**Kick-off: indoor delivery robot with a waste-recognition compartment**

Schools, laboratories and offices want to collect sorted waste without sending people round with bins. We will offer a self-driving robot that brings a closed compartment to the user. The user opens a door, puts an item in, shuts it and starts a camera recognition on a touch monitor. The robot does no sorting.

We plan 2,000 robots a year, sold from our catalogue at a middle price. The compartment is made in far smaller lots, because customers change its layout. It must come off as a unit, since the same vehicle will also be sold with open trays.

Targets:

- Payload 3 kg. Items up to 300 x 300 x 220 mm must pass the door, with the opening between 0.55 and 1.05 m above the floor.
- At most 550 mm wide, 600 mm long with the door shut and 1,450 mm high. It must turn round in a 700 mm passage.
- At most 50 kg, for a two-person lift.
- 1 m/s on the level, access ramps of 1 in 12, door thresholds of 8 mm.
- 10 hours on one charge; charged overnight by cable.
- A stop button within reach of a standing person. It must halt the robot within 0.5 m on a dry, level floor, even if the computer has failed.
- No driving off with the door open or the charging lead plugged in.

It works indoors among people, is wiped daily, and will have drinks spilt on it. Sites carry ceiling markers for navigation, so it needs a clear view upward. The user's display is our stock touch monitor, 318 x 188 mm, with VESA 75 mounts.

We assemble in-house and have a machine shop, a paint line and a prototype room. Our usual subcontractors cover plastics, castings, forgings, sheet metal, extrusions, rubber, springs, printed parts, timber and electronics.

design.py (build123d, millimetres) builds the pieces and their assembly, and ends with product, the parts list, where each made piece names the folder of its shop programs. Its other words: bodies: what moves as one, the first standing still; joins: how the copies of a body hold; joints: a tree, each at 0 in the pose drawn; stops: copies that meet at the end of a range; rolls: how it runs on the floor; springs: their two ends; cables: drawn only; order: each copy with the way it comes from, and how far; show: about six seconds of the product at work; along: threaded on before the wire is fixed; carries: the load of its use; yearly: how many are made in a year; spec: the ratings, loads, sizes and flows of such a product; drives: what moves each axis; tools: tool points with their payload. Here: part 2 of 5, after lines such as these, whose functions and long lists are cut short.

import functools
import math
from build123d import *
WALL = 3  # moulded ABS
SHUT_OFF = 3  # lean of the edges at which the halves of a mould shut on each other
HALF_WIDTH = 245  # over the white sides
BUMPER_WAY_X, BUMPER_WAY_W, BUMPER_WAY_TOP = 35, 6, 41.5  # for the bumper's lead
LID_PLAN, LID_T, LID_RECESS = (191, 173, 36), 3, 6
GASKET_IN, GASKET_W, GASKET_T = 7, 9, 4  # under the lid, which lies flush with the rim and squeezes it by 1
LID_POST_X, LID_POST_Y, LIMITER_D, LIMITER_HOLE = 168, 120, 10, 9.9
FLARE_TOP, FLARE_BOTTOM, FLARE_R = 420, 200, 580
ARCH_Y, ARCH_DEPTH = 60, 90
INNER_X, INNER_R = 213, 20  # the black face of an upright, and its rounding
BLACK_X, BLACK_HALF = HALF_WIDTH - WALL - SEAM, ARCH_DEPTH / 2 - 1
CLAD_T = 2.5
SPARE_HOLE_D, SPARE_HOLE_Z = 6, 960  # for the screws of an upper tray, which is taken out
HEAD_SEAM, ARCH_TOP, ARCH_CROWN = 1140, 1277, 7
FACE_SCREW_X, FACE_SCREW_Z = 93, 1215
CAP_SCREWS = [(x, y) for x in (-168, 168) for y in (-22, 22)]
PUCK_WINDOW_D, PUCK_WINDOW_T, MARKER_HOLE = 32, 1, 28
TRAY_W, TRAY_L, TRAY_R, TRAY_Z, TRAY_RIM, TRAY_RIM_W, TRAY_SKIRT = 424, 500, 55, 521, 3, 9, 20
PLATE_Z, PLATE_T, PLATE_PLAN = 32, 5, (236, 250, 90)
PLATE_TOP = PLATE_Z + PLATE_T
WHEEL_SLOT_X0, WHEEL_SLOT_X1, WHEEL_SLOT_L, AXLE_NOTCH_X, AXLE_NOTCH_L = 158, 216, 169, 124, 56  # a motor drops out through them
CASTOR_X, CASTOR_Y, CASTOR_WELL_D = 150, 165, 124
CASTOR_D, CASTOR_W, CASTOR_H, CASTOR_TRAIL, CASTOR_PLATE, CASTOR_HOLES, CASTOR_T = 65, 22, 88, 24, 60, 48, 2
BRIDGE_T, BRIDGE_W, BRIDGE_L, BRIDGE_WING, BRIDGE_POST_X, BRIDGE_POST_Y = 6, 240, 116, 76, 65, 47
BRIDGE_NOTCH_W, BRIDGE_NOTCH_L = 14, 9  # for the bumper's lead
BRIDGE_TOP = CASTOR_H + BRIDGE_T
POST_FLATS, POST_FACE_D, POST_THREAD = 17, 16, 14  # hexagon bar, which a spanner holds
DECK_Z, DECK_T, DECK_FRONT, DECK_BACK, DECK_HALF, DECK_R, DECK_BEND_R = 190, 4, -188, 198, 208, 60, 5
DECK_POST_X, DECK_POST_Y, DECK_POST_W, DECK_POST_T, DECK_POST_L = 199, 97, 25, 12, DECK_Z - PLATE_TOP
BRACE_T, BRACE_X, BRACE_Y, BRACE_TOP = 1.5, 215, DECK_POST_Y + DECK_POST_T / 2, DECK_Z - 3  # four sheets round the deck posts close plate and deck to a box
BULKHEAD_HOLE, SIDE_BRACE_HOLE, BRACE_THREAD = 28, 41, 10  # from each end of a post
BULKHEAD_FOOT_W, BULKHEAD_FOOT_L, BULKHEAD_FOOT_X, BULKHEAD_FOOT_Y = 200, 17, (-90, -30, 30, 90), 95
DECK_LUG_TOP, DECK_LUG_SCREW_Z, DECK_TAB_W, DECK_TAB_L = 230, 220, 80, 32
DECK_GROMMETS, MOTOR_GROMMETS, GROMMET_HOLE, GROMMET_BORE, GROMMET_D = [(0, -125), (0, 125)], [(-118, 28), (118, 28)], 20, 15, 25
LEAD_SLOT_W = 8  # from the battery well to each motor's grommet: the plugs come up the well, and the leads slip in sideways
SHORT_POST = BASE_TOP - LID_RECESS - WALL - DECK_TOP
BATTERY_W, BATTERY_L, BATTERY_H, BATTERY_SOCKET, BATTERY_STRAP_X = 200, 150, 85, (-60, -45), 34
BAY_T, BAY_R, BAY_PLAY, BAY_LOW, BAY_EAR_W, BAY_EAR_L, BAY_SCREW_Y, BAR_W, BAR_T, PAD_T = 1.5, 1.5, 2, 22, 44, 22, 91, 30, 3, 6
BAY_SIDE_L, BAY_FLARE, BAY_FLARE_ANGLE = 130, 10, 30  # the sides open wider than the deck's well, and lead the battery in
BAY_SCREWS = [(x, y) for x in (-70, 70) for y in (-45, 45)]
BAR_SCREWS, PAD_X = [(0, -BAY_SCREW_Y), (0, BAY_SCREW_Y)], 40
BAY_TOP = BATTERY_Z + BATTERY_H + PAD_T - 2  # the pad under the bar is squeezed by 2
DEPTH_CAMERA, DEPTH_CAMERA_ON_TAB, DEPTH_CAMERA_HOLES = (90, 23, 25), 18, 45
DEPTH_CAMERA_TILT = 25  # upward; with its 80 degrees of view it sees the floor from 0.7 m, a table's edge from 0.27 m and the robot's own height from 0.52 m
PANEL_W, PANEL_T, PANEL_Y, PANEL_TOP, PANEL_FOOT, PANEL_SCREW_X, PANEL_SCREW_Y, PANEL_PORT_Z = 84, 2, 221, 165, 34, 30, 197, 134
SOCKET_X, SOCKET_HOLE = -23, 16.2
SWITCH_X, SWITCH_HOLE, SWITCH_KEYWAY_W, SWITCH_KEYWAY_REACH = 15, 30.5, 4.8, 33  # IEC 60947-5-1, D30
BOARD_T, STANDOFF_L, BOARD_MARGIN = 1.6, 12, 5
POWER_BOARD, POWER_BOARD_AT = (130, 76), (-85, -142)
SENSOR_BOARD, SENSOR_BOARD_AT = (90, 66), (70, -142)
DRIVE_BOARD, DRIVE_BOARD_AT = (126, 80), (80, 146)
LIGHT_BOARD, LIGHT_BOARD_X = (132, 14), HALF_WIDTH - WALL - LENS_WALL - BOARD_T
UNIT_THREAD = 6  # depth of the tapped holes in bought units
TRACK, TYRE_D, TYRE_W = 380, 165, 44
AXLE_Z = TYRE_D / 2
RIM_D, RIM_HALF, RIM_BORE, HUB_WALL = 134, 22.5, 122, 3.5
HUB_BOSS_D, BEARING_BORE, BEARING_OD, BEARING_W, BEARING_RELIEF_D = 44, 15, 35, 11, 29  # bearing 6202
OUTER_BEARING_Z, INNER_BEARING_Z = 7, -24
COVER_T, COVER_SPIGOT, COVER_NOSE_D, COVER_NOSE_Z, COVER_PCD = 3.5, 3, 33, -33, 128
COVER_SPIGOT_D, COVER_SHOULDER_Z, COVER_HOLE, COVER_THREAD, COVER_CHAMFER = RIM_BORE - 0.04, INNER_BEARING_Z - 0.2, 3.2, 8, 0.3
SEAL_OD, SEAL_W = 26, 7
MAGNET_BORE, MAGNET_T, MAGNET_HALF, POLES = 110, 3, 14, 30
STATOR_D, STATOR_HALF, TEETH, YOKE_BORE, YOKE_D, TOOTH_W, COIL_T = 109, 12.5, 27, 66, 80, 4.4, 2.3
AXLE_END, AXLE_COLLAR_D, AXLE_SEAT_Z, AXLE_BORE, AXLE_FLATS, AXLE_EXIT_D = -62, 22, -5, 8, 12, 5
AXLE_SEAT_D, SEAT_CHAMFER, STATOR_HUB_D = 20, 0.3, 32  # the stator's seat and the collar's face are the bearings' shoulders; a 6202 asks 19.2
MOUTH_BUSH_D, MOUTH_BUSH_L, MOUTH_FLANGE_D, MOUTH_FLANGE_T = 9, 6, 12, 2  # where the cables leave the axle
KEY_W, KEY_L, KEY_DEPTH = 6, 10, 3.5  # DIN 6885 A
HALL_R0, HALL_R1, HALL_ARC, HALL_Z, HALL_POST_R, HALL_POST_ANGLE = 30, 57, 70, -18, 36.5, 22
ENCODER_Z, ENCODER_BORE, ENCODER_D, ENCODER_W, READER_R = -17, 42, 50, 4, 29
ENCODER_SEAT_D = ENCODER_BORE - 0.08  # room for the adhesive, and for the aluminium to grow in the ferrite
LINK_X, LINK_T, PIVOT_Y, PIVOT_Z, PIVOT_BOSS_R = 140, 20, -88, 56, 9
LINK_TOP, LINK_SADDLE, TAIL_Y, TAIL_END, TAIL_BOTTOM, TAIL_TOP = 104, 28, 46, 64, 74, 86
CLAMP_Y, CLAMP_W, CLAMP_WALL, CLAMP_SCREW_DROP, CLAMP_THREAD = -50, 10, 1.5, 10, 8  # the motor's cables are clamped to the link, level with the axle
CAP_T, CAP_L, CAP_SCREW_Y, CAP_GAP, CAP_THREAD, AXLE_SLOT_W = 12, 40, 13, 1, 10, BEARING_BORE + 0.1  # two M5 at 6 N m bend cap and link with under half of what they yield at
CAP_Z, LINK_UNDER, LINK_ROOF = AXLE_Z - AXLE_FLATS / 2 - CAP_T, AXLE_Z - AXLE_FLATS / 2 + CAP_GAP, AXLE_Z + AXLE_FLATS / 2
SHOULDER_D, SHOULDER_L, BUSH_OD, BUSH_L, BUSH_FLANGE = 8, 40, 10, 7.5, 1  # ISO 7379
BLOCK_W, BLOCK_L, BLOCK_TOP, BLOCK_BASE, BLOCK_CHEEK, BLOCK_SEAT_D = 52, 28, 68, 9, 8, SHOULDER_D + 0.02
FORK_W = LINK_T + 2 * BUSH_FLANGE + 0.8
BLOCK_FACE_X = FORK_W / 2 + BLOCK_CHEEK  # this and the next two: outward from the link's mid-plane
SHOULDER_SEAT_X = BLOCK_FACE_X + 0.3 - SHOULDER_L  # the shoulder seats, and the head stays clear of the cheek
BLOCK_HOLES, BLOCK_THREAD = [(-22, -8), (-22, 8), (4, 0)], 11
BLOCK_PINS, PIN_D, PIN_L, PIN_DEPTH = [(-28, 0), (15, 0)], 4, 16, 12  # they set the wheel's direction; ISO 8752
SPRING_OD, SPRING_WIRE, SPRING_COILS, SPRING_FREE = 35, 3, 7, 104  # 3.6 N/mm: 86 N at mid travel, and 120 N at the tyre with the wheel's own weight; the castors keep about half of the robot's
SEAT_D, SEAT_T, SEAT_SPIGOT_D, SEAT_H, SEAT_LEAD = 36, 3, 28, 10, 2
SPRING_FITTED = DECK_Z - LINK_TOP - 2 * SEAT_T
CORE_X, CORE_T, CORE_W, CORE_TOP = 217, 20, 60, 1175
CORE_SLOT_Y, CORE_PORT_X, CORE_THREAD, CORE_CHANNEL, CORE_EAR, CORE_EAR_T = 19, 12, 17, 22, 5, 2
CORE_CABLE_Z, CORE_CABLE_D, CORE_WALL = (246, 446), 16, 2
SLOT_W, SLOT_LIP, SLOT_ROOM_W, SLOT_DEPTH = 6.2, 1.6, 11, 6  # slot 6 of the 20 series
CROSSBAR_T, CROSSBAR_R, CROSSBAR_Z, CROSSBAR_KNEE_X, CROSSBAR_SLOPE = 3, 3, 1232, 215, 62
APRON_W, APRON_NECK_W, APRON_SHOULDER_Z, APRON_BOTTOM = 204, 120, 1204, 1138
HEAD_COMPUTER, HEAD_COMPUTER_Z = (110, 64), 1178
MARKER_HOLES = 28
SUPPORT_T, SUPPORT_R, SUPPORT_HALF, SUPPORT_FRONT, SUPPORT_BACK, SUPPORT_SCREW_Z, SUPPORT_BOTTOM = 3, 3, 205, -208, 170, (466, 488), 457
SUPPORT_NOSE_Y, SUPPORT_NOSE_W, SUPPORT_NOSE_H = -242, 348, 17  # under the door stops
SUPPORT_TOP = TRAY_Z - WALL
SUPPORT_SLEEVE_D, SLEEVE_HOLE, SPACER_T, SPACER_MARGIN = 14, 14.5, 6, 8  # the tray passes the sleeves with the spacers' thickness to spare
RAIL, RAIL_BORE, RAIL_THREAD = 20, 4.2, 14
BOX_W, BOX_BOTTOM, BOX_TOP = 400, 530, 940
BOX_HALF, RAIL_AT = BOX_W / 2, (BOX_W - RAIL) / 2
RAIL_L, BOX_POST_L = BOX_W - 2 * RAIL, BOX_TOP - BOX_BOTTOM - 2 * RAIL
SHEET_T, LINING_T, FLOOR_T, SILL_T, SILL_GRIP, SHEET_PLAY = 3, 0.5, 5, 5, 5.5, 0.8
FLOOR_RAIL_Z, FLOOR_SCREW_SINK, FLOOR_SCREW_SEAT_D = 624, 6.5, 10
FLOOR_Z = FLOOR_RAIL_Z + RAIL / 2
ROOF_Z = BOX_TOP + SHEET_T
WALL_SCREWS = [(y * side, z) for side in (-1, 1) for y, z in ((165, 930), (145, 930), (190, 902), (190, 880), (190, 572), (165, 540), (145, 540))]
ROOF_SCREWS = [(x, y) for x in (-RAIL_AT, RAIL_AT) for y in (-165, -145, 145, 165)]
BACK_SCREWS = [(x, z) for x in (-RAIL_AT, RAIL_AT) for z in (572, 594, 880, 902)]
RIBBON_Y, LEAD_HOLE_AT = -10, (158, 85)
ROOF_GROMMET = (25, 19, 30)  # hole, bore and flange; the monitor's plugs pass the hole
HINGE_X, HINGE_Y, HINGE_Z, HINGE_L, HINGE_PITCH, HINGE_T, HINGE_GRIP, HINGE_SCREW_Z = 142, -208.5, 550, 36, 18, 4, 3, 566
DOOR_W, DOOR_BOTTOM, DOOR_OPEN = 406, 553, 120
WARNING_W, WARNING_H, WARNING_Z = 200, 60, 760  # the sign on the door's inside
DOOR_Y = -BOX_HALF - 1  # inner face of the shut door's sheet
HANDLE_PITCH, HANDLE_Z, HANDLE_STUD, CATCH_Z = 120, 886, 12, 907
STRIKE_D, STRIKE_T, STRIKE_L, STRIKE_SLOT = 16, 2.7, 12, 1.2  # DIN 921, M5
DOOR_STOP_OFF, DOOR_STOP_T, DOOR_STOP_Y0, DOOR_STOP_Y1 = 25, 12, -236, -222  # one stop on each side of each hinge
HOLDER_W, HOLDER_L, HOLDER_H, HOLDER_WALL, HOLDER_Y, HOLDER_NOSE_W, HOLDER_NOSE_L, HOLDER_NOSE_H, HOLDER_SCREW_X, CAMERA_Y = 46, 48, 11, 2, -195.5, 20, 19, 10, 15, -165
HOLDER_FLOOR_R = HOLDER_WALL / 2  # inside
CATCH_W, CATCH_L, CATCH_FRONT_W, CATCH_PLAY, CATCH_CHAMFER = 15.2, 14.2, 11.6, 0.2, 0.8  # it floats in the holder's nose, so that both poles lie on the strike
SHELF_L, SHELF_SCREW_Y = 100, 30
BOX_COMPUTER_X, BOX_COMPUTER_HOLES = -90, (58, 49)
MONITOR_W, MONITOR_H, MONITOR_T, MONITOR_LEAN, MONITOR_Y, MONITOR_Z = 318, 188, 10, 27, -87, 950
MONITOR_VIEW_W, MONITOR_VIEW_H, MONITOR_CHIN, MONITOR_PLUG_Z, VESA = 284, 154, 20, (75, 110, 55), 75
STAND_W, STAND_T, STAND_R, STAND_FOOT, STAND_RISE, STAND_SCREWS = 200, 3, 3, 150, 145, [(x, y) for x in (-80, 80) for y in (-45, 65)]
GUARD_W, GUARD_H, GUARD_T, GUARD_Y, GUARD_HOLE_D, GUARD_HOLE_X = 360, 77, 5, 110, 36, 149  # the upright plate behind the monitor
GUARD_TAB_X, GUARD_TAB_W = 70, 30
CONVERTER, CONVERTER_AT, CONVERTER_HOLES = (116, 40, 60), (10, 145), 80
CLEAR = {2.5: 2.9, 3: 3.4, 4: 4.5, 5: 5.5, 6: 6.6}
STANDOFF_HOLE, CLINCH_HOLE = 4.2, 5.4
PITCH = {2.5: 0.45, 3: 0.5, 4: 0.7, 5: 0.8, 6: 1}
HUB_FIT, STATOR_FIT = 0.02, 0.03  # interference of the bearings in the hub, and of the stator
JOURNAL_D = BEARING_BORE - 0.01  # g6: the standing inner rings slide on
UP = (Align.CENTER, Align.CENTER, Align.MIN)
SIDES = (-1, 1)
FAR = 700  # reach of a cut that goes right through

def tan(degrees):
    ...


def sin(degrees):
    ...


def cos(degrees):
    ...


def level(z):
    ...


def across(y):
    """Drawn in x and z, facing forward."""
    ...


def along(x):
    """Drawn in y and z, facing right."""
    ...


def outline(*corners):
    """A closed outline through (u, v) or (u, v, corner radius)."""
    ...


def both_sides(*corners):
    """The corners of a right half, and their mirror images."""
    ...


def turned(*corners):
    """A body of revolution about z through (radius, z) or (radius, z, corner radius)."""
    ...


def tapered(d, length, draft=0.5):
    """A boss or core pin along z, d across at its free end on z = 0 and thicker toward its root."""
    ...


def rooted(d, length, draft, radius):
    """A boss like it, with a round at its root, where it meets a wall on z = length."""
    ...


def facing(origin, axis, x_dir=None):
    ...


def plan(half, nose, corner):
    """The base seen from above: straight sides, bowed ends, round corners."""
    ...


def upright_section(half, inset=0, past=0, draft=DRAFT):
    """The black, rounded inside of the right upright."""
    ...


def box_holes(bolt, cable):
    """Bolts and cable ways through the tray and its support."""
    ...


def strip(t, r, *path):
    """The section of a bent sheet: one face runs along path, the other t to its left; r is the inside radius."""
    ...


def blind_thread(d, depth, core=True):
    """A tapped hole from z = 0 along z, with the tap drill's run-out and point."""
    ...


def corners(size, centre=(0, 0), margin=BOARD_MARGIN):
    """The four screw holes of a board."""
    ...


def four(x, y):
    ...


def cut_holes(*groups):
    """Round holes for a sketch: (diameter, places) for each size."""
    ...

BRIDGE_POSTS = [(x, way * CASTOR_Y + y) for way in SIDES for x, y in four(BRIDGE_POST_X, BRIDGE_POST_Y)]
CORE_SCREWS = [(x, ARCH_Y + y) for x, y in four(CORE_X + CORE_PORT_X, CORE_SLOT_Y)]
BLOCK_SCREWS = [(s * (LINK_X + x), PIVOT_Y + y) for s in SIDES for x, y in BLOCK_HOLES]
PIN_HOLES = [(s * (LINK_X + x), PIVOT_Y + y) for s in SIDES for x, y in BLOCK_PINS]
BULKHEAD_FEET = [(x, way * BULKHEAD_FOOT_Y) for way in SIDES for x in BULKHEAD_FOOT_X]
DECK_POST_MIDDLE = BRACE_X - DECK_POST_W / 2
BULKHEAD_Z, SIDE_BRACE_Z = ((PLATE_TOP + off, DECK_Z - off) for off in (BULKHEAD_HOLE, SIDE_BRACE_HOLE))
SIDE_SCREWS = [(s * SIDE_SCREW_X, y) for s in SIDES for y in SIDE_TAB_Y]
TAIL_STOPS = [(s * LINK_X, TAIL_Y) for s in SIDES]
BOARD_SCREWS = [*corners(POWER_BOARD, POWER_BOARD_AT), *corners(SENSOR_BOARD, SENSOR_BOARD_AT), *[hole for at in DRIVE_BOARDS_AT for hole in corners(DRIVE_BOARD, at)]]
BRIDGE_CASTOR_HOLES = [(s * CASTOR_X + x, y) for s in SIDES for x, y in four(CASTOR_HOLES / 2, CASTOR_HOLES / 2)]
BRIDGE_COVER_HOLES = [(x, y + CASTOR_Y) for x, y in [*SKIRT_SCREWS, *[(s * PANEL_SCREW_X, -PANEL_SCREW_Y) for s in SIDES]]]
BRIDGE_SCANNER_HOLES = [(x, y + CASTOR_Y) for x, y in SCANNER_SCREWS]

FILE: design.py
def make_bottom_plate():
    notch, slot = AXLE_NOTCH_L / 2, WHEEL_SLOT_L / 2
    with BuildPart() as plate:
        with BuildSketch():
            add(plan(*PLATE_PLAN))
            with PolarLocations(0, 2):
                add(outline(*mirrored((AXLE_NOTCH_X, notch, 3), (WHEEL_SLOT_X0, notch, 3), (WHEEL_SLOT_X0, slot, 6), (WHEEL_SLOT_X1, slot, 6))), mode=Mode.SUBTRACT)
            bolts = [*BRIDGE_POSTS, *four(DECK_POST_X, DECK_POST_Y), *CORE_SCREWS, *BLOCK_SCREWS]
            add(cut_holes((CASTOR_WELL_D, four(CASTOR_X, CASTOR_Y)), (CLEAR[6], bolts), (6, TAIL_STOPS), (5, BULKHEAD_FEET), (4, [*BAY_SCREWS, *SIDE_SCREWS]), (PIN_D, PIN_HOLES)), mode=Mode.SUBTRACT)
        extrude(amount=PLATE_T)
    return plate.part


def make_castor_bridge():
    """Drawn about the line through its two castors, as it lies at the front."""
    tip, wing = CASTOR_X + CASTOR_PLATE / 2 + 4, BRIDGE_WING / 2
    with BuildPart() as bridge:
        with BuildSketch():
            add(outline(*both_sides((BRIDGE_W / 2, -BRIDGE_L / 2, 10), (tip, -wing, 8), (tip, wing, 8), (BRIDGE_W / 2, BRIDGE_L / 2, 10))))
            add(cut_holes((CLEAR[6], four(BRIDGE_POST_X, BRIDGE_POST_Y)), (6, BRIDGE_CASTOR_HOLES), (4, BRIDGE_COVER_HOLES), (CLEAR[3], BRIDGE_SCANNER_HOLES)), mode=Mode.SUBTRACT)
            with Locations((BUMPER_WAY_X, BRIDGE_L / 2)):
                RectangleRounded(BRIDGE_NOTCH_W, 2 * BRIDGE_NOTCH_L, 4, mode=Mode.SUBTRACT)
        extrude(amount=BRIDGE_T)
    return bridge.part


def post(length):
    with BuildPart() as bar:
        with BuildSketch():
            RegularPolygon(POST_FLATS / 2, 6, major_radius=False)
        extrude(amount=length)
        r = POST_FACE_D / 2
        add(turned((0, 0), (r, 0), (2 * r, r), (2 * r, length - r), (r, length), (0, length)), mode=Mode.INTERSECT)
        with Locations(Location(), facing((0, 0, length), (0, 0, -1))):
            add(blind_thread(6, POST_THREAD), mode=Mode.SUBTRACT)
    return bar.part


def make_bridge_post():
    return post(CASTOR_H - PLATE_TOP)


def make_deck_post():
    """A flat bar, drawn about the line of its end screws as it stands on the right; the bulkhead is screwed to its side, the side brace to its edge."""
    middle, edge = DECK_POST_MIDDLE - DECK_POST_X, BRACE_X - DECK_POST_X
    with BuildPart() as bar:
        with Locations((middle, 0)):
            Box(DECK_POST_W, DECK_POST_T, DECK_POST_L, align=UP)
        with Locations(Location(), facing((0, 0, DECK_POST_L), (0, 0, -1))):
            add(blind_thread(6, POST_THREAD), mode=Mode.SUBTRACT)
        extrude(across(0) * cut_holes((5, [(middle, z - PLATE_TOP) for z in BULKHEAD_Z])), amount=DECK_POST_T, both=True, mode=Mode.SUBTRACT)
        with Locations(*[facing((edge, 0, z - PLATE_TOP), (-1, 0, 0)) for z in SIDE_BRACE_Z]):
            add(blind_thread(5, BRACE_THREAD), mode=Mode.SUBTRACT)
    return bar.part


def make_bulkhead():
    """Drawn as it stands at the front. It also keeps fingers that come through the scanner's slot from wheels and springs."""
    face, bend_top = -BRACE_Y - BRACE_T, PLATE_TOP + 2 * BRACE_T
    with BuildPart() as bulkhead:
        extrude(along(0) * strip(BRACE_T, BRACE_T, (face, BRACE_TOP), (face, PLATE_TOP), (face + BULKHEAD_FOOT_L, PLATE_TOP)), amount=BULKHEAD_FOOT_W / 2, both=True)
        extrude(across(-BRACE_Y) * pane(2 * BRACE_X - 1, bend_top, BRACE_TOP, 3), amount=BRACE_T)
        extrude(across(-BRACE_Y) * cut_holes((CLEAR[5], [(s * DECK_POST_MIDDLE, z) for s in SIDES for z in BULKHEAD_Z])), amount=BRACE_T, mode=Mode.SUBTRACT)
        extrude(level(PLATE_TOP) * cut_holes((CLEAR[5], [(x, -BULKHEAD_FOOT_Y) for x in BULKHEAD_FOOT_X])), amount=BRACE_T, mode=Mode.SUBTRACT)
    return bulkhead.part


def make_side_brace():
    """Drawn flat: x is the robot's y, y its height."""
    return sheet(pane(2 * (BRACE_Y + BRACE_T), PLATE_TOP + 2 * BRACE_T, BRACE_TOP, 3), BRACE_T, (CLEAR[5], [(s * DECK_POST_Y, z) for s in SIDES for z in SIDE_BRACE_Z]))


def make_short_post():
    return post(SHORT_POST)


DECK_TAB = Location((0, DECK_FRONT - DECK_BEND_R * tan(45 - DEPTH_CAMERA_TILT / 2), DECK_Z), (90 - DEPTH_CAMERA_TILT, 0, 0))  # the corner under its bend; z is the camera's view, y runs up the tab
DEPTH_CAMERA_SCREWS = [DECK_TAB * Pos(s * DEPTH_CAMERA_HOLES / 2, -DEPTH_CAMERA_ON_TAB) for s in SIDES]


def make_deck():
    w, l, ear, notch = BATTERY_W / 2 + 4, BATTERY_L / 2 + 4, BAY_EAR_W / 2 - 2, BAY_SCREW_Y + 10
    with BuildPart() as deck:
        with BuildSketch(level(DECK_Z)):
            add(outline(*both_sides((DECK_HALF, DECK_FRONT, DECK_R), (DECK_HALF, DECK_BACK, DECK_R))))
            add(outline(*both_sides((ear, -notch, 4), (ear, -l, 4), (w, -l, 4), (w, l, 4), (ear, l, 4), (ear, notch, 4))), mode=Mode.SUBTRACT)
            bolts = [*four(DECK_POST_X, DECK_POST_Y), *four(LID_POST_X, LID_POST_Y), *TAIL_STOPS, (-LINK_X, 0), (LINK_X, 0)]
            add(cut_holes((CLEAR[6], bolts), (GROMMET_HOLE, [*DECK_GROMMETS, *MOTOR_GROMMETS]), (STANDOFF_HOLE, BOARD_SCREWS)), mode=Mode.SUBTRACT)
            with Locations((0, MOTOR_GROMMETS[1][1])):
                Rectangle(2 * MOTOR_GROMMETS[1][0], LEAD_SLOT_W, mode=Mode.SUBTRACT)
        extrude(amount=DECK_T)
        with BuildPart(mode=Mode.PRIVATE) as lug:  # bent up against the core
            extrude(across(0) * strip(DECK_T, DECK_BEND_R, (DECK_HALF - 5, DECK_Z), (CORE_X, DECK_Z), (CORE_X, DECK_LUG_TOP)), amount=CORE_W / 2, both=True)
            extrude(along(0) * cut_holes((CLEAR[5], [(s * CORE_SLOT_Y, DECK_LUG_SCREW_Z) for s in SIDES])), amount=FAR, mode=Mode.SUBTRACT)
        with Locations(*[Location((0, ARCH_Y), turn) for turn in (0, 180)]):
            add(lug.part)
        tip = (DECK_TAB * Pos(0, -DECK_TAB_L)).position
        tab = strip(DECK_T, DECK_BEND_R, (tip.Y, tip.Z), (DECK_TAB.position.Y, DECK_Z), (DECK_FRONT + 5, DECK_Z))  # bent down for the depth camera
        extrude(along(0) * tab, amount=DECK_TAB_W / 2, both=True)
        with Locations(*DEPTH_CAMERA_SCREWS):
            Cylinder(CLEAR[3] / 2, DECK_T, align=UP, mode=Mode.SUBTRACT)
    return deck.part


def make_battery_bay():
    w, l, top = BATTERY_W / 2 + BAY_PLAY + BAY_T, BATTERY_L / 2 + BAY_PLAY + BAY_T, BAY_TOP - PLATE_TOP
    ear, lip = l + BAY_EAR_L, (w + BAY_FLARE * sin(BAY_FLARE_ANGLE), BAY_LOW + BAY_FLARE * cos(BAY_FLARE_ANGLE))
    with BuildPart() as bay:
        extrude(along(0) * strip(BAY_T, BAY_R, (-ear, top - BAY_T), (-l, top - BAY_T), (-l, 0), (l, 0), (l, top - BAY_T), (ear, top - BAY_T)), amount=BAY_EAR_W / 2, both=True)
        extrude(across(0) * strip(BAY_T, BAY_R, (-lip[0], lip[1]), (-w, BAY_LOW), (-w, 0), (w, 0), (w, BAY_LOW), lip), amount=BAY_SIDE_L / 2, both=True)
        extrude(cut_holes((CLEAR[4], BAY_SCREWS), (CLINCH_HOLE, BAR_SCREWS)), amount=top, mode=Mode.SUBTRACT)
    return bay.part


def make_battery_bar():
    with BuildPart() as bar:
        with BuildSketch():
            RectangleRounded(BAR_W, 2 * BAY_SCREW_Y + 16, 4)
            add(cut_holes((CLEAR[4], BAR_SCREWS)), mode=Mode.SUBTRACT)
        extrude(amount=BAR_T)
    return bar.part


def make_service_panel():
    with BuildPart() as panel:
        extrude(along(0) * strip(PANEL_T, PANEL_T, (PANEL_Y - PANEL_FOOT, BRIDGE_TOP), (PANEL_Y, BRIDGE_TOP), (PANEL_Y, PANEL_TOP)), amount=PANEL_W / 2, both=True)
        extrude(level(BRIDGE_TOP) * cut_holes((CLEAR[4], [(s * PANEL_SCREW_X, PANEL_SCREW_Y) for s in SIDES])), amount=PANEL_T, mode=Mode.SUBTRACT)
        with BuildSketch(across(PANEL_Y)):
            add(cut_holes((SOCKET_HOLE, [(SOCKET_X, PANEL_PORT_Z)]), (SWITCH_HOLE, [(SWITCH_X, PANEL_PORT_Z)])))
            with Locations((SWITCH_X, PANEL_PORT_Z)):
                Rectangle(SWITCH_KEYWAY_W, SWITCH_KEYWAY_REACH - SWITCH_HOLE / 2, align=(Align.CENTER, Align.MIN))
        extrude(amount=PANEL_T, mode=Mode.SUBTRACT)
    return panel.part


def make_lid():
    with BuildPart() as lid:
        with BuildSketch():
            add(plan(*LID_PLAN))
            add(cut_holes((CLEAR[6], four(LID_POST_X, LID_POST_Y))), mode=Mode.SUBTRACT)
        extrude(amount=LID_T)
    return lid.part


def make_lid_gasket():
    with BuildPart() as gasket:
        with BuildSketch():
            add(plan(*[size - GASKET_IN for size in LID_PLAN]))
            add(plan(*[size - GASKET_IN - GASKET_W for size in LID_PLAN]), mode=Mode.SUBTRACT)
        extrude(amount=-GASKET_T)
    return gasket.part


def bare_board(size, holes=True):
    with BuildPart() as board:
        with BuildSketch():
            RectangleRounded(*size, 2)
            if holes:
                add(cut_holes((3.2, corners(size))), mode=Mode.SUBTRACT)
        extrude(amount=BOARD_T)
    return board.part


def make_power_board():
    return bare_board(POWER_BOARD)


def make_drive_board():
    return bare_board(DRIVE_BOARD)


def make_sensor_board():
    return bare_board(SENSOR_BOARD)


def make_light_board():
    return bare_board(LIGHT_BOARD, holes=False)


# ---- Suspension


def make_link():
    """Drawn flat: x is the robot's y, y its height."""
    under, roof, half = LINK_UNDER, LINK_ROOF, AXLE_SLOT_W / 2
    nose, low, high = PIVOT_Y - PIVOT_BOSS_R, PIVOT_Z - PIVOT_BOSS_R, PIVOT_Z + PIVOT_BOSS_R
    with BuildPart() as link:
        with BuildSketch():
            add(outline((nose, low, 8), (PIVOT_Y + 4, low, 8), (-LINK_SADDLE - 4, under, 6), (-half, under), (-half, roof), (half, roof), (half, under), (LINK_SADDLE + 1, under, 3),
                        (LINK_SADDLE + 6, TAIL_BOTTOM, 3), (TAIL_END, TAIL_BOTTOM, 3), (TAIL_END, TAIL_TOP, 3), (LINK_SADDLE + 6, TAIL_TOP, 4), (LINK_SADDLE - 4, LINK_TOP, 4), (4 - LINK_SADDLE, LINK_TOP, 12), (nose, high, 8)))
            add(cut_holes((BUSH_OD, [(PIVOT_Y, PIVOT_Z)])), mode=Mode.SUBTRACT)
        extrude(amount=LINK_T)
        with Locations(*[facing((s * CAP_SCREW_Y, under, LINK_T / 2), (0, 1, 0)) for s in SIDES]):
            add(blind_thread(5, CAP_THREAD), mode=Mode.SUBTRACT)
        with Locations(*[facing((CLAMP_Y, AXLE_Z - CLAMP_SCREW_DROP, z), (0, 0, way)) for z, way in ((0, 1), (LINK_T, -1))]):  # on both faces: one link fits either side
            add(blind_thread(4, CLAMP_THREAD), mode=Mode.SUBTRACT)
        with Locations(facing((0, roof, LINK_T / 2), (0, 1, 0))):
            Cylinder(3, LINK_TOP - roof, align=UP, mode=Mode.SUBTRACT)
    return link.part


def make_axle_cap():
    with BuildPart() as cap:
        with BuildSketch():
            RectangleRounded(LINK_T, CAP_L, 3)
            add(cut_holes((CLEAR[5], [(0, s * CAP_SCREW_Y) for s in SIDES])), mode=Mode.SUBTRACT)
        extrude(amount=CAP_T)
    return cap.part


def make_pivot_block():
    """A fork that bears the shoulder screw on both sides of the link; x points outward from the link's mid-plane."""
    height = BLOCK_TOP - PLATE_TOP
    with BuildPart() as block:
        with Locations((BLOCK_FACE_X - BLOCK_W / 2, 0)):
            Box(BLOCK_W, BLOCK_L, height, align=UP)
        with Locations(facing((BLOCK_FACE_X, 0, PIVOT_Z - PLATE_TOP), (1, 0, 0))):
            CounterBoreHole(3, BLOCK_SEAT_D / 2, BLOCK_FACE_X - SHOULDER_SEAT_X)
        with Locations(*BLOCK_HOLES):
            add(blind_thread(6, BLOCK_THREAD), mode=Mode.SUBTRACT)
        with Locations(*BLOCK_PINS):
            add(turned((0, 0), (PIN_D / 2, 0), (PIN_D / 2, PIN_DEPTH), (0, PIN_DEPTH + PIN_D / 2 / tan(59))), mode=Mode.SUBTRACT)
        with Locations((0, 0, BLOCK_BASE)):
            Box(FORK_W, BLOCK_L, height, align=UP, mode=Mode.SUBTRACT)
    return block.part


def make_spring():
    return ring(SPRING_OD - 2 * SPRING_WIRE, SPRING_OD, SPRING_FITTED)


def make_spring_seat():
    r, top = SEAT_SPIGOT_D / 2, SEAT_T + SEAT_H
    return turned((CLEAR[6] / 2, 0), (SEAT_D / 2, 0), (SEAT_D / 2, SEAT_T), (r, SEAT_T), (r, top - SEAT_LEAD), (r - SEAT_LEAD, top), (CLEAR[6] / 2, top))


# ---- Hub motor, drawn along the axle: z points outward from the middle of the tyre, x up


def ring(bore, d, length, z=0):
    with BuildPart() as tube:
        with BuildSketch(level(z)):
            Circle(d / 2)
            Circle(bore / 2, mode=Mode.SUBTRACT)
        extrude(amount=length)
    return tube.part


AXLE_NOSE, AXLE_COLLAR_Z, AXLE_FLAT_END = OUTER_BEARING_Z + BEARING_W, INNER_BEARING_Z + BEARING_W, LINK_X + LINK_T / 2 - TRACK / 2
AXLE_EXIT_Z, KEY_Z, AXLE_BORE_END = (AXLE_COLLAR_Z + AXLE_SEAT_Z) / 2, (AXLE_SEAT_Z + OUTER_BEARING_Z) / 2, AXLE_SEAT_Z - 1
COLLAR_CHAMFER, MOUTH_END = (AXLE_COLLAR_D - AXLE_SEAT_D) / 2, AXLE_END + MOUTH_BUSH_L
COVER_Z, END_WALL_Z = -RIM_HALF - COVER_T, RIM_HALF - HUB_WALL
COVER_SCREWS = [(COVER_PCD / 2 * cos(a), COVER_PCD / 2 * sin(a)) for a in range(0, 360, 60)]
HALL_POSTS = [(HALL_POST_R * cos(a), HALL_POST_R * sin(a)) for a in (-HALL_POST_ANGLE, HALL_POST_ANGLE)]


def make_axle():
    r, seat, collar, bore, mouth = JOURNAL_D / 2, (AXLE_SEAT_D + STATOR_FIT) / 2, AXLE_COLLAR_D / 2, AXLE_BORE / 2, MOUTH_BUSH_D / 2
    with BuildPart() as axle:
        add(turned((mouth, AXLE_END), (r - 1, AXLE_END), (r, AXLE_END + 1), (r, AXLE_COLLAR_Z), (AXLE_SEAT_D / 2, AXLE_COLLAR_Z), (collar, AXLE_COLLAR_Z + COLLAR_CHAMFER), (collar, AXLE_SEAT_Z), (seat, AXLE_SEAT_Z),
                   (seat, OUTER_BEARING_Z - SEAT_CHAMFER), (seat - SEAT_CHAMFER, OUTER_BEARING_Z), (r, OUTER_BEARING_Z), (r, AXLE_NOSE - 0.5), (r - 0.5, AXLE_NOSE), (0, AXLE_NOSE),
                   (0, AXLE_BORE_END + bore / tan(70)), (bore, AXLE_BORE_END), (bore, MOUTH_END + (mouth - bore) / tan(70)), (mouth, MOUTH_END)))
        with Locations(*[(s * (AXLE_FLATS / 2 + r), 0, AXLE_END) for s in SIDES]):
            Box(2 * r, 2 * r, AXLE_FLAT_END - AXLE_END, align=UP, mode=Mode.SUBTRACT)
        with BuildSketch(along(AXLE_SEAT_D / 2 - KEY_DEPTH)):
            with Locations((0, KEY_Z)):
                SlotOverall(KEY_L, KEY_W, rotation=90)
        extrude(amount=KEY_W, mode=Mode.SUBTRACT)
        with Locations(facing((0, 0, AXLE_EXIT_Z), (1, 0, 0))):  # where the leads come out
            Cylinder(AXLE_EXIT_D / 2, AXLE_COLLAR_D, align=UP, mode=Mode.SUBTRACT)
    return axle.part


def make_hub_shell():
    rim, bore, seat, boss, relief = RIM_D / 2, RIM_BORE / 2, (BEARING_OD - HUB_FIT) / 2, HUB_BOSS_D / 2, BEARING_RELIEF_D / 2
    with BuildPart() as shell:
        add(turned((0, RIM_HALF), (rim - 1, RIM_HALF), (rim, RIM_HALF - 1), (rim, -RIM_HALF), (bore + 0.4, -RIM_HALF), (bore, 0.4 - RIM_HALF), (bore, MAGNET_HALF), (bore - 2, MAGNET_HALF), (bore - 2.3, END_WALL_Z, 1.5),
                   (boss + 0.5, END_WALL_Z, 1.5), (boss, OUTER_BEARING_Z), (seat + 0.5, OUTER_BEARING_Z), (seat, OUTER_BEARING_Z + 0.5), (seat, AXLE_NOSE), (relief, AXLE_NOSE), (relief - 0.3, END_WALL_Z, 0.6), (0, END_WALL_Z)))
        with Locations(*[(x, y, -RIM_HALF) for x, y in COVER_SCREWS]):
            add(blind_thread(3, COVER_THREAD), mode=Mode.SUBTRACT)
    return shell.part

def make_hub_cover():
    rim, spigot, seat, boss, nose, seal = RIM_D / 2, COVER_SPIGOT_D / 2, (BEARING_OD - HUB_FIT) / 2, HUB_BOSS_D / 2, COVER_NOSE_D / 2, SEAL_OD / 2
    tip, shoulder, ring_seat = COVER_SPIGOT - RIM_HALF, COVER_SHOULDER_Z, ENCODER_SEAT_D / 2
    step = boss + 0.3 * (AXLE_COLLAR_Z - ENCODER_Z) / (AXLE_COLLAR_Z + RIM_HALF)  # the cast boss, where the encoder ring's shoulder cuts it
    with BuildPart() as cover:
        add(turned((seal + 0.5, COVER_NOSE_Z), (nose - COVER_CHAMFER, COVER_NOSE_Z), (nose, COVER_NOSE_Z + COVER_CHAMFER), (nose, COVER_Z), (rim - COVER_CHAMFER, COVER_Z), (rim, COVER_Z + COVER_CHAMFER),
                   (rim, -RIM_HALF), (spigot, -RIM_HALF), (spigot, tip - 0.4), (spigot - 0.4, tip), (spigot - 2.6, tip), (spigot - 2.9, -RIM_HALF, 1),
                   (boss + 0.3, -RIM_HALF, 1), (step, ENCODER_Z), (ring_seat, ENCODER_Z), (ring_seat, AXLE_COLLAR_Z - 0.4), (ring_seat - 0.4, AXLE_COLLAR_Z),
                   (seat + 0.5, AXLE_COLLAR_Z), (seat, AXLE_COLLAR_Z - 0.5), (seat, shoulder), (seal, shoulder), (seal, COVER_NOSE_Z + 0.5)))
        with Locations(*COVER_SCREWS):
            Hole(COVER_HOLE / 2)
    return cover.part


def hall_outline():
    with BuildSketch() as shape:
        add(outline((0, 0), (FAR, -FAR * tan(HALL_ARC / 2)), (FAR, FAR * tan(HALL_ARC / 2))))
        Circle(HALL_R1, mode=Mode.INTERSECT)
        Circle(HALL_R0, mode=Mode.SUBTRACT)
    return shape.sketch


def make_hall_board():
    with BuildPart() as board:
        extrude(hall_outline(), amount=BOARD_T)
        extrude(cut_holes((3.2, HALL_POSTS)), amount=BOARD_T, mode=Mode.SUBTRACT)
    return board.part


def make_stator():
    """Laminations on a keyed carrier, with two posts for the Hall board."""
    shoe = STATOR_D / 2 - 2
    with BuildPart() as stator:
        with BuildSketch():
            Circle(STATOR_D / 2)
            Circle(shoe, mode=Mode.SUBTRACT)
            with PolarLocations(shoe + 1, TEETH, 180 / TEETH):
                Rectangle(4, 2.5, mode=Mode.SUBTRACT)
            with PolarLocations((shoe + YOKE_D / 2) / 2, TEETH):
                Rectangle(shoe - YOKE_D / 2 + 1, TOOTH_W)
            Circle(YOKE_D / 2)
            Circle(YOKE_BORE / 2, mode=Mode.SUBTRACT)
        extrude(amount=STATOR_HALF, both=True)
        add(ring(AXLE_SEAT_D, YOKE_BORE + 1, 4, -3))
        add(ring(AXLE_SEAT_D, STATOR_HUB_D, OUTER_BEARING_Z - 1 - AXLE_SEAT_Z, AXLE_SEAT_Z))
        with Locations((AXLE_SEAT_D / 2, 0)):
            Box(2 * (KEY_W - KEY_DEPTH + 0.3), KEY_W, TYRE_W, mode=Mode.SUBTRACT)
        with Locations(*[(x, y, HALL_Z) for x, y in HALL_POSTS]):
            Cylinder(3, -HALL_Z - STATOR_HALF, align=UP)
            Cylinder(1.5, UNIT_THREAD, align=UP, mode=Mode.SUBTRACT)
    return stator.part


def make_winding():
    inner, outer = YOKE_D / 2 + 0.6, STATOR_D / 2 - 2.6
    with BuildPart() as coil:
        with BuildSketch(along(inner)):
            RectangleRounded(TOOTH_W + 2 * COIL_T, 2 * STATOR_HALF + 6, COIL_T + 1)
            Rectangle(TOOTH_W, 2 * STATOR_HALF, mode=Mode.SUBTRACT)
        extrude(amount=outer - inner)
    with BuildPart() as winding:
        with PolarLocations(0, TEETH):
            add(coil.part)
        add(ring(2 * inner + 2, 2 * inner + 6, 1.5, STATOR_HALF + 2.5))  # the links from coil to coil
    return winding.part


def make_magnet_ring():
    back = MAGNET_BORE / 2 + MAGNET_T
    with BuildPart() as rotor:
        with BuildSketch():
            Circle(back)
            with PolarLocations(back, POLES):
                Rectangle(4 * MAGNET_T, 1.5, mode=Mode.SUBTRACT)
            Circle(MAGNET_BORE / 2, mode=Mode.SUBTRACT)
        extrude(amount=MAGNET_HALF, both=True)
        add(ring(2 * back - 0.2, RIM_BORE - 0.04, 2 * MAGNET_HALF, -MAGNET_HALF))
    return rotor.part


def make_tyre():
    r, half = TYRE_D / 2, TYRE_W / 2
    grooves = [point for z in (-7, 7) for point in ((r, z - 1.2), (r - 2, z - 1), (r - 2, z + 1), (r, z + 1.2))]
    return turned((RIM_D / 2, -half), (r, -half, 9), *grooves, (r, half, 9), (RIM_D / 2, half))


def make_bearing_inner():
    return ring(BEARING_BORE, 21.4, BEARING_W)


def make_bearing_outer():
    return turned((10.9, 0), (BEARING_OD / 2, 0, 0.6), (BEARING_OD / 2, BEARING_W, 0.6), (10.9, BEARING_W))


def make_shaft_seal():
    r, out = BEARING_BORE / 2, SEAL_OD / 2
    return turned((r + 1.5, 0), (out, 0), (out, SEAL_W), (out - 1.4, SEAL_W), (out - 1.4, 2), (r + 2.2, 2), (r + 2.4, SEAL_W - 0.4), (r + 1.6, SEAL_W - 0.4), (r, 5), (r + 1.5, 2))


def make_key():
    with BuildPart() as key:
        with BuildSketch():
            SlotOverall(KEY_L, KEY_W)
        extrude(amount=KEY_W)
    return key.part


def make_encoder_ring():
    return ring(ENCODER_BORE, ENCODER_D, ENCODER_W)


def make_encoder_reader():
    return block((6, 12, 14), 0.5)


# ---- Uprights, drawn for the right side about the arch's mid-plane


def t_slot():
    """Slot 6 in a face on y = 0, reaching toward -y."""
    return outline(*both_sides((SLOT_W / 2, 1), (SLOT_W / 2, -SLOT_LIP), (SLOT_ROOM_W / 2, -SLOT_LIP), (SLOT_ROOM_W / 2, -3.4), (2.9, -SLOT_DEPTH)))


def mirrored(*corners):
    """The corners of the half behind the mid-plane, and their mirror images."""
    return [*corners, *[(c[0], -c[1], *c[2:]) for c in reversed(corners)]]


def core_section():
    half, back, waist, hollow = CORE_W / 2, CORE_X + CORE_T, CORE_SLOT_Y + 5.5, CORE_CHANNEL / 2
    with BuildSketch() as shape:
        add(outline(*mirrored((CORE_X, half, 2), (CORE_X + 7, half, 1), (CORE_X + 9, waist, 1), (back - CORE_EAR_T, waist, 1), (back - CORE_EAR_T, half + CORE_EAR, 0.6), (back, half + CORE_EAR, 0.6))))
        add(outline(*mirrored((CORE_X + CORE_WALL, hollow, 1), (CORE_X + 6, hollow, 1), (CORE_X + 9, hollow + 2.5, 1), (back - CORE_WALL, hollow + 2.5, 1))), mode=Mode.SUBTRACT)
        with Locations(*[Location((CORE_X, s * CORE_SLOT_Y), 90) for s in SIDES]):
            add(t_slot(), mode=Mode.SUBTRACT)
        add(cut_holes((6 - PITCH[6], [(CORE_X + CORE_PORT_X, s * CORE_SLOT_Y) for s in SIDES])), mode=Mode.SUBTRACT)
    return shape.sketch.face()


def make_upright_core():
    with BuildPart() as core:
        extrude(level(PLATE_TOP) * core_section(), amount=CORE_TOP - PLATE_TOP)
        with Locations(*[facing((CORE_X + CORE_PORT_X, s * CORE_SLOT_Y, z), (0, 0, way)) for s in SIDES for z, way in ((PLATE_TOP, 1), (CORE_TOP, -1))]):
            add(blind_thread(6, CORE_THREAD, core=False), mode=Mode.SUBTRACT)
        extrude(along(CORE_X) * cut_holes((CORE_CABLE_D, [(0, z) for z in CORE_CABLE_Z])), amount=4, mode=Mode.SUBTRACT)
    return core.part


CLAD_PLAY, CLAD_BOTTOM, CLAD_TOP = 0.3, FLARE_TOP, HEAD_SEAM - 1.2  # the claddings grow more than the cores


def outer_cladding_section():
    """Its two hooks slide down behind the core's ears, and carry the inner cladding's lips."""
    inside, back, stem = HALF_WIDTH - WALL, CORE_X + CORE_T, CORE_W / 2 + CORE_EAR + CLAD_PLAY
    hook = back - CORE_EAR_T - CLAD_PLAY
    return outline(*mirrored((inside, 14), (back, 14), (back, 16), (inside, 16), (inside, stem), (hook, stem), (hook, stem - 3), (hook - 2, stem - 3), (hook - 2, stem + 5), (hook, stem + 5), (hook, stem + 2),
                             (inside, stem + 2), (inside, ARCH_DEPTH / 2), (HALF_WIDTH, ARCH_DEPTH / 2, 2)))


def inner_cladding_section():
    lip_x, lip_y = CORE_X + CORE_T - CORE_EAR_T / 2, CORE_W / 2 + CORE_EAR + 2 + 2 * CLAD_PLAY
    with BuildSketch() as shape:
        add(upright_section(BLACK_HALF))
        add(upright_section(BLACK_HALF, CLAD_T, 1), mode=Mode.SUBTRACT)
        with Locations(*[(lip_x, s * (lip_y + 2.5)) for s in SIDES]):
            Rectangle(CORE_EAR_T, 5)
    return shape.sketch.face()


def make_outer_cladding():
    with BuildPart() as cladding:
        extrude(level(CLAD_BOTTOM) * outer_cladding_section(), amount=CLAD_TOP - CLAD_BOTTOM)
    return cladding.part


SUPPORT_SCREWS = [(s * CORE_SLOT_Y, z) for s in SIDES for z in SUPPORT_SCREW_Z]
SPARE_HOLES = [(s * CORE_SLOT_Y, SPARE_HOLE_Z) for s in SIDES]


def make_inner_cladding():
    with BuildPart() as cladding:
        extrude(level(CLAD_BOTTOM) * inner_cladding_section(), amount=CLAD_TOP - CLAD_BOTTOM)
        with BuildSketch(along(INNER_X)):
            add(cut_holes((SLEEVE_HOLE, SUPPORT_SCREWS), (SPARE_HOLE_D, SPARE_HOLES)))
            with Locations((0, CLAD_BOTTOM)):  # open at the lower edge, so that it slides down over the box's leads
                SlotCenterToCenter(2 * (CORE_CABLE_Z[1] - CLAD_BOTTOM), CORE_CABLE_D, rotation=90)
        extrude(amount=CLAD_T + 1, mode=Mode.SUBTRACT)
    return cladding.part


APRON_Y = -CORE_W / 2 - CROSSBAR_R  # its back face
MARKER_SCREWS = [(s * MARKER_HOLES / 2, s * MARKER_HOLES / 2) for s in SIDES]
CROSSBAR_CABLE_X = 60


def make_crossbar():
    end, shoulder = CORE_X + CORE_T, CROSSBAR_KNEE_X - (CROSSBAR_Z - CORE_TOP) / tan(CROSSBAR_SLOPE)
    with BuildPart() as apron:  # bent down behind the screen, for the computer
        extrude(along(0) * strip(CROSSBAR_T, CROSSBAR_R, (APRON_Y, APRON_BOTTOM), (APRON_Y, CROSSBAR_Z), (0, CROSSBAR_Z)), amount=APRON_W / 2, both=True)
        for s in SIDES:
            extrude(across(0) * outline((s * APRON_NECK_W / 2, APRON_BOTTOM - 1), (s * APRON_NECK_W / 2, APRON_SHOULDER_Z, 6), (s * FAR, APRON_SHOULDER_Z), (s * FAR, APRON_BOTTOM - 1)), amount=FAR, mode=Mode.SUBTRACT)
        holes = cut_holes((CLEAR[4], [(s * FACE_SCREW_X, FACE_SCREW_Z) for s in SIDES]), (STANDOFF_HOLE, corners(HEAD_COMPUTER, (0, HEAD_COMPUTER_Z))))
        extrude(across(APRON_Y) * holes, amount=CROSSBAR_T, mode=Mode.SUBTRACT)
    with BuildPart() as bar:
        path = [(-end, CORE_TOP), (-CROSSBAR_KNEE_X, CORE_TOP), (-shoulder, CROSSBAR_Z), (shoulder, CROSSBAR_Z), (CROSSBAR_KNEE_X, CORE_TOP), (end, CORE_TOP)]
        extrude(across(0) * strip(CROSSBAR_T, CROSSBAR_R, *path), amount=CORE_W / 2, both=True)
        add(apron.part)
        with BuildSketch(level(CORE_TOP)):
            add(cut_holes((CLEAR[6], four(CORE_X + CORE_PORT_X, CORE_SLOT_Y)), (CLEAR[4], CAP_SCREWS), (CLEAR[3], MARKER_SCREWS), (GROMMET_HOLE, [(s * CROSSBAR_CABLE_X, 0) for s in SIDES])))
            with GridLocations(2 * end, 1, 2, 1):  # the cables' way out of the cores
                RectangleRounded(2 * (CORE_T - 5), CORE_CHANNEL - 2, 3)
        extrude(amount=FAR, mode=Mode.SUBTRACT)
    return bar.part


def support_cheek():
    skirt = SUPPORT_TOP - 22
    return outline((SUPPORT_FRONT, SUPPORT_TOP + 1), (SUPPORT_FRONT, skirt, 4), (ARCH_Y - 90, skirt, 10), (ARCH_Y - 36, SUPPORT_BOTTOM, 10), (ARCH_Y + 36, SUPPORT_BOTTOM, 10), (ARCH_Y + 80, skirt, 10), (SUPPORT_BACK, skirt, 4), (SUPPORT_BACK, SUPPORT_TOP + 1))


def make_tray_support():
    half, under = SUPPORT_HALF - SUPPORT_T, SUPPORT_TOP - SUPPORT_T
    nose = strip(SUPPORT_T, SUPPORT_R, (SUPPORT_FRONT + 5, SUPPORT_TOP), (SUPPORT_NOSE_Y, SUPPORT_TOP), (SUPPORT_NOSE_Y, SUPPORT_TOP - SUPPORT_NOSE_H))
    with BuildPart() as support:
        extrude(across(0) * strip(SUPPORT_T, SUPPORT_R, (-half, SUPPORT_BOTTOM), (-half, under), (half, under), (half, SUPPORT_BOTTOM)), amount=FAR, both=True)
        extrude(along(0) * support_cheek(), amount=FAR, both=True, mode=Mode.INTERSECT)
        extrude(along(0) * nose, amount=SUPPORT_NOSE_W / 2, both=True)
        extrude(along(0) * Pos(ARCH_Y, 0) * cut_holes((CLEAR[5], SUPPORT_SCREWS)), amount=FAR, both=True, mode=Mode.SUBTRACT)
        with BuildSketch(level(under)):
            add(box_holes(CLEAR[4], GROMMET_HOLE))
            with GridLocations(130, 1, 2, 1):  # lightening
                RectangleRounded(100, 220, 20)
        extrude(amount=SUPPORT_T, mode=Mode.SUBTRACT)
    return support.part


def make_tray_spacer():
    """Pushed up between the support's cheek and the sleeves; x is the robot's y, y its height."""
    shape = pane(2 * (CORE_SLOT_Y + SPACER_MARGIN), SUPPORT_SCREW_Z[0] - SPACER_MARGIN, SUPPORT_SCREW_Z[1] + SPACER_MARGIN, 4)
    return sheet(shape, SPACER_T, (CLEAR[5], SUPPORT_SCREWS))


def make_puck_window():
    with BuildPart() as window:
        Cylinder(PUCK_WINDOW_D / 2, PUCK_WINDOW_T, align=UP)
    return window.part


# ---- Box


def rail_section(slots=4):
    with BuildSketch() as shape:
        RectangleRounded(RAIL, RAIL, 1.5)
        for k in range(slots):
            add(Rot(0, 0, 180 + 90 * k) * Pos(0, RAIL / 2) * t_slot(), mode=Mode.SUBTRACT)
        Circle(RAIL_BORE / 2, mode=Mode.SUBTRACT)
    return shape.sketch.face()


def rail(length, slots=4):
    """Along z, about its middle, tapped M5 at both ends."""
    with BuildPart() as bar:
        extrude(rail_section(slots), amount=length / 2, both=True)
        with Locations(*[facing((0, 0, s * length / 2), (0, 0, -s)) for s in SIDES]):
            add(blind_thread(5, RAIL_THREAD, core=False), mode=Mode.SUBTRACT)
    return bar.part


def make_rail():
    return rail(RAIL_L)


def make_floor_rail():
    """The face toward -x is closed."""
    return rail(RAIL_L, 3)


BOX_MIDDLE = (BOX_BOTTOM + BOX_TOP) / 2


def make_box_post():
    with BuildPart() as bar:
        add(rail(BOX_POST_L))
        with Locations(facing((RAIL / 2, 0, FLOOR_RAIL_Z - BOX_MIDDLE), (1, 0, 0))):
            CounterBoreHole(CLEAR[5] / 2, FLOOR_SCREW_SEAT_D / 2, FLOOR_SCREW_SINK)
    return bar.part


def sheet(shape, thickness, *holes):
    with BuildPart() as panel:
        extrude(shape, amount=thickness)
        if holes:
            extrude(cut_holes(*holes), amount=thickness, mode=Mode.SUBTRACT)
    return panel.part


def pane(width, low, high, corner=0.5):
    return outline(*both_sides((width / 2, low, corner), (width / 2, high, corner)))


def make_side_wall():
    return sheet(pane(BOX_W, BOX_BOTTOM, BOX_TOP), SHEET_T, (CLEAR[4], WALL_SCREWS))


def make_back_wall():
    return sheet(pane(BOX_W + 2 * SHEET_T, BOX_BOTTOM, BOX_TOP), SHEET_T, (CLEAR[4], BACK_SCREWS))


def make_wall_lining():
    return sheet(pane(RAIL_L - 1, FLOOR_Z + FLOOR_T + 1, BOX_TOP - RAIL - 0.5), LINING_T)


ROOF_UNIT_SCREWS = [*STAND_SCREWS, *[(CONVERTER_AT[0] + s * CONVERTER_HOLES / 2, CONVERTER_AT[1]) for s in SIDES]]


def make_cable_guard():
    """Stands on the roof with two tabs; the leads pass through the hole at its right end."""
    near, far = GUARD_TAB_X - GUARD_TAB_W / 2, GUARD_TAB_X + GUARD_TAB_W / 2
    shape = outline(*both_sides((near, 0), (near, 0.2 - SHEET_T), (far, 0.2 - SHEET_T), (far, 0), (GUARD_W / 2, 0), (GUARD_W / 2, GUARD_H, 5)))
    return sheet(shape, GUARD_T, (GUARD_HOLE_D, [(GUARD_HOLE_X, GUARD_H / 2)]))


def make_roof():
    with BuildSketch() as shape:
        add(pane(BOX_W + 2 * SHEET_T, -BOX_HALF, BOX_HALF + SHEET_T))
        with Locations(*[(s * GUARD_TAB_X, GUARD_Y + GUARD_T / 2) for s in SIDES]):
            Rectangle(GUARD_TAB_W + SHEET_PLAY, GUARD_T + 0.6, mode=Mode.SUBTRACT)
    return sheet(shape.sketch, SHEET_T, (CLEAR[4], [*ROOF_SCREWS, *ROOF_UNIT_SCREWS]), (ROOF_GROMMET[0], [LEAD_HOLE_AT]))


def make_roof_lining():
    return sheet(pane(RAIL_L - 1, 0.5 - RAIL_L / 2, RAIL_L / 2 - 0.5), LINING_T, (10, ROOF_UNIT_SCREWS), (ROOF_GROMMET[2] + 1, [LEAD_HOLE_AT]))


def floor_outline():
    """Notched for the posts, the camera's ribbon on the left and the leads on the right."""
    edge, post_edge = BOX_HALF - SHEET_PLAY, RAIL_L / 2 - SHEET_PLAY
    with BuildSketch() as shape:
        add(outline(*both_sides((post_edge, -edge), (post_edge, -post_edge, 1), (edge, -post_edge), (edge, post_edge), (post_edge, post_edge, 1), (post_edge, edge))))
        with Locations((-edge, RIBBON_Y)):
            RectangleRounded(10, 20, 2, mode=Mode.SUBTRACT)
        with Locations((edge, LEAD_HOLE_AT[1])):
            RectangleRounded(22, 40, 4, mode=Mode.SUBTRACT)
    return shape.sketch.face()


def make_box_floor():
    return sheet(floor_outline(), FLOOR_T)


def make_floor_lining():
    return sheet(floor_outline(), LINING_T)


def make_sill():
    """Stands in the slots of the front posts and the two lower front rails."""
    low, high, half = BOX_BOTTOM + RAIL, FLOOR_RAIL_Z - RAIL / 2, RAIL_L / 2
    tongues = both_sides((half - 6, low - SILL_GRIP), (half - 6, low), (half + SILL_GRIP, low), (half + SILL_GRIP, high - SHEET_PLAY), (half - 6, high - SHEET_PLAY), (half - 6, high + SILL_GRIP))
    return sheet(outline(*tongues), SILL_T)


BOX_COMPUTER_SCREWS = [(BOX_COMPUTER_X + x, y) for x, y in four(BOX_COMPUTER_HOLES[0] / 2, BOX_COMPUTER_HOLES[1] / 2)]


def make_shelf():
    return sheet(pane(BOX_W - 1, -SHELF_L / 2, SHELF_L / 2, 3), SHEET_T, (CLEAR[4], four(RAIL_AT, SHELF_SCREW_Y)), (STANDOFF_HOLE, BOX_COMPUTER_SCREWS))


HINGE_SCREW_X = [s * HINGE_X + u * HINGE_PITCH / 2 for s in SIDES for u in SIDES]
DOOR_SCREWS = [*[(x, HINGE_SCREW_Z) for x in HINGE_SCREW_X], *[(s * HANDLE_PITCH / 2, HANDLE_Z) for s in SIDES]]
DOOR_HOLES = (CLEAR[4], DOOR_SCREWS), (CLEAR[5], [(0, CATCH_Z)])


def make_door():
    return sheet(pane(DOOR_W, DOOR_BOTTOM, ROOF_Z, 1), SHEET_T, *DOOR_HOLES)


def make_door_lining():
    return sheet(pane(DOOR_W, DOOR_BOTTOM, ROOF_Z, 1), LINING_T, *DOOR_HOLES)


def make_warning_sign():
    """It is read with the door open, from the handle's side."""
    return sheet(pane(WARNING_W, WARNING_Z - WARNING_H / 2, WARNING_Z + WARNING_H / 2, 3), LINING_T)


def make_door_stop():
    """A rubber wedge under the open door's outer face; x is the robot's y, y its height."""
    off = DOOR_Y - SHEET_T - HINGE_Y
    height = lambda y: HINGE_Z + off / sin(DOOR_OPEN) + (y - HINGE_Y) * tan(DOOR_OPEN - 90)
    return sheet(outline((DOOR_STOP_Y0, TRAY_Z), (DOOR_STOP_Y1, TRAY_Z), (DOOR_STOP_Y1, height(DOOR_STOP_Y1), 1), (DOOR_STOP_Y0, height(DOOR_STOP_Y0), 1)), DOOR_STOP_T)


HOLDER_TOP = BOX_TOP - RAIL
HOLDER_FLOOR = HOLDER_TOP - HOLDER_H
NOSE_FLOOR = HOLDER_FLOOR - HOLDER_NOSE_H + HOLDER_WALL
CATCH_Y, POLE_FACE_Y = HOLDER_Y + HOLDER_NOSE_L / 2, DOOR_Y + LINING_T + STRIKE_T


@functools.cache
def holder_body(inset=0):
    """A tub for the camera, with a deeper nose for the door's catch."""
    with BuildPart() as body:
        for width, length, depth in ((HOLDER_W, HOLDER_L, HOLDER_H), (HOLDER_NOSE_W, HOLDER_NOSE_L, HOLDER_H + HOLDER_NOSE_H)):
            with BuildSketch(level(HOLDER_TOP + (inset > 0))):
                with Locations((0, HOLDER_Y + length / 2)):
                    RectangleRounded(width - 2 * inset, length - 2 * inset, 3 - inset)
            extrude(amount=depth - inset + (inset > 0), dir=(0, 0, -1), taper=0.6)
            if inset:
                fillet(body.edges().group_by(Axis.Z)[0], HOLDER_FLOOR_R)
    return body.part


def catch_window():
    """The catch's front drops into it from above, and its shoulders bear on the wall to either side."""
    half = CATCH_FRONT_W / 2 + CATCH_PLAY
    with BuildPart() as window:
        extrude(across(CATCH_Y) * outline(*both_sides((half, NOSE_FLOOR), (half + (HOLDER_TOP - NOSE_FLOOR) * tan(SHUT_OFF), HOLDER_TOP))), amount=HOLDER_NOSE_L)
    return window.part


def make_camera_holder():
    with BuildPart() as holder:
        add(holder_body())
        add(holder_body(HOLDER_WALL), mode=Mode.SUBTRACT)
        add(catch_window(), mode=Mode.SUBTRACT)
        with Locations(*[facing((s * HOLDER_SCREW_X, -RAIL_AT, HOLDER_TOP), (0, 0, -1)) for s in SIDES]):
            add(rooted(8.6, HOLDER_H - HOLDER_WALL, 0.5, HOLDER_FLOOR_R / 2))
        with Locations(*[(s * HOLDER_SCREW_X, -RAIL_AT, HOLDER_FLOOR) for s in SIDES]):
            add(tapered(CLEAR[4], HOLDER_H), mode=Mode.SUBTRACT)
        with Locations((0, CAMERA_Y, HOLDER_FLOOR)):
            Cylinder(7.5, HOLDER_WALL, align=UP, mode=Mode.SUBTRACT)
    return holder.part


MONITOR = Location((0, MONITOR_Y, MONITOR_Z), (-MONITOR_LEAN, 0, 0))  # its lower front edge
VESA_HOLES = [(x, MONITOR_H / 2 + z) for x, z in four(VESA / 2, VESA / 2)]


def make_monitor_stand():
    heel = MONITOR_Y + MONITOR_T / cos(MONITOR_LEAN) - (MONITOR_Z - ROOF_Z) * tan(MONITOR_LEAN)
    path = [(heel + STAND_RISE * sin(MONITOR_LEAN), ROOF_Z + STAND_RISE * cos(MONITOR_LEAN)), (heel, ROOF_Z), (heel + STAND_FOOT + 10, ROOF_Z)]
    with BuildPart() as stand:
        extrude(along(0) * strip(STAND_T, STAND_R, *path), amount=STAND_W / 2, both=True)
        with BuildSketch(level(ROOF_Z)):
            add(cut_holes((CLINCH_HOLE, STAND_SCREWS)))
            with Locations((0, heel + STAND_FOOT)):  # lets a driver at the lower screws
                RectangleRounded(VESA + 40, STAND_FOOT + 20, 10)
        extrude(amount=STAND_T, mode=Mode.SUBTRACT)
        extrude(MONITOR * across(MONITOR_T + STAND_T).location * cut_holes((CLEAR[4], VESA_HOLES)), amount=STAND_T, mode=Mode.SUBTRACT)
    return stand.part


# ---- Bought units


def block(size, corner):
    with BuildPart() as unit:
        with BuildSketch():
            RectangleRounded(size[0], size[1], corner)
        extrude(amount=size[2])
    return unit.part
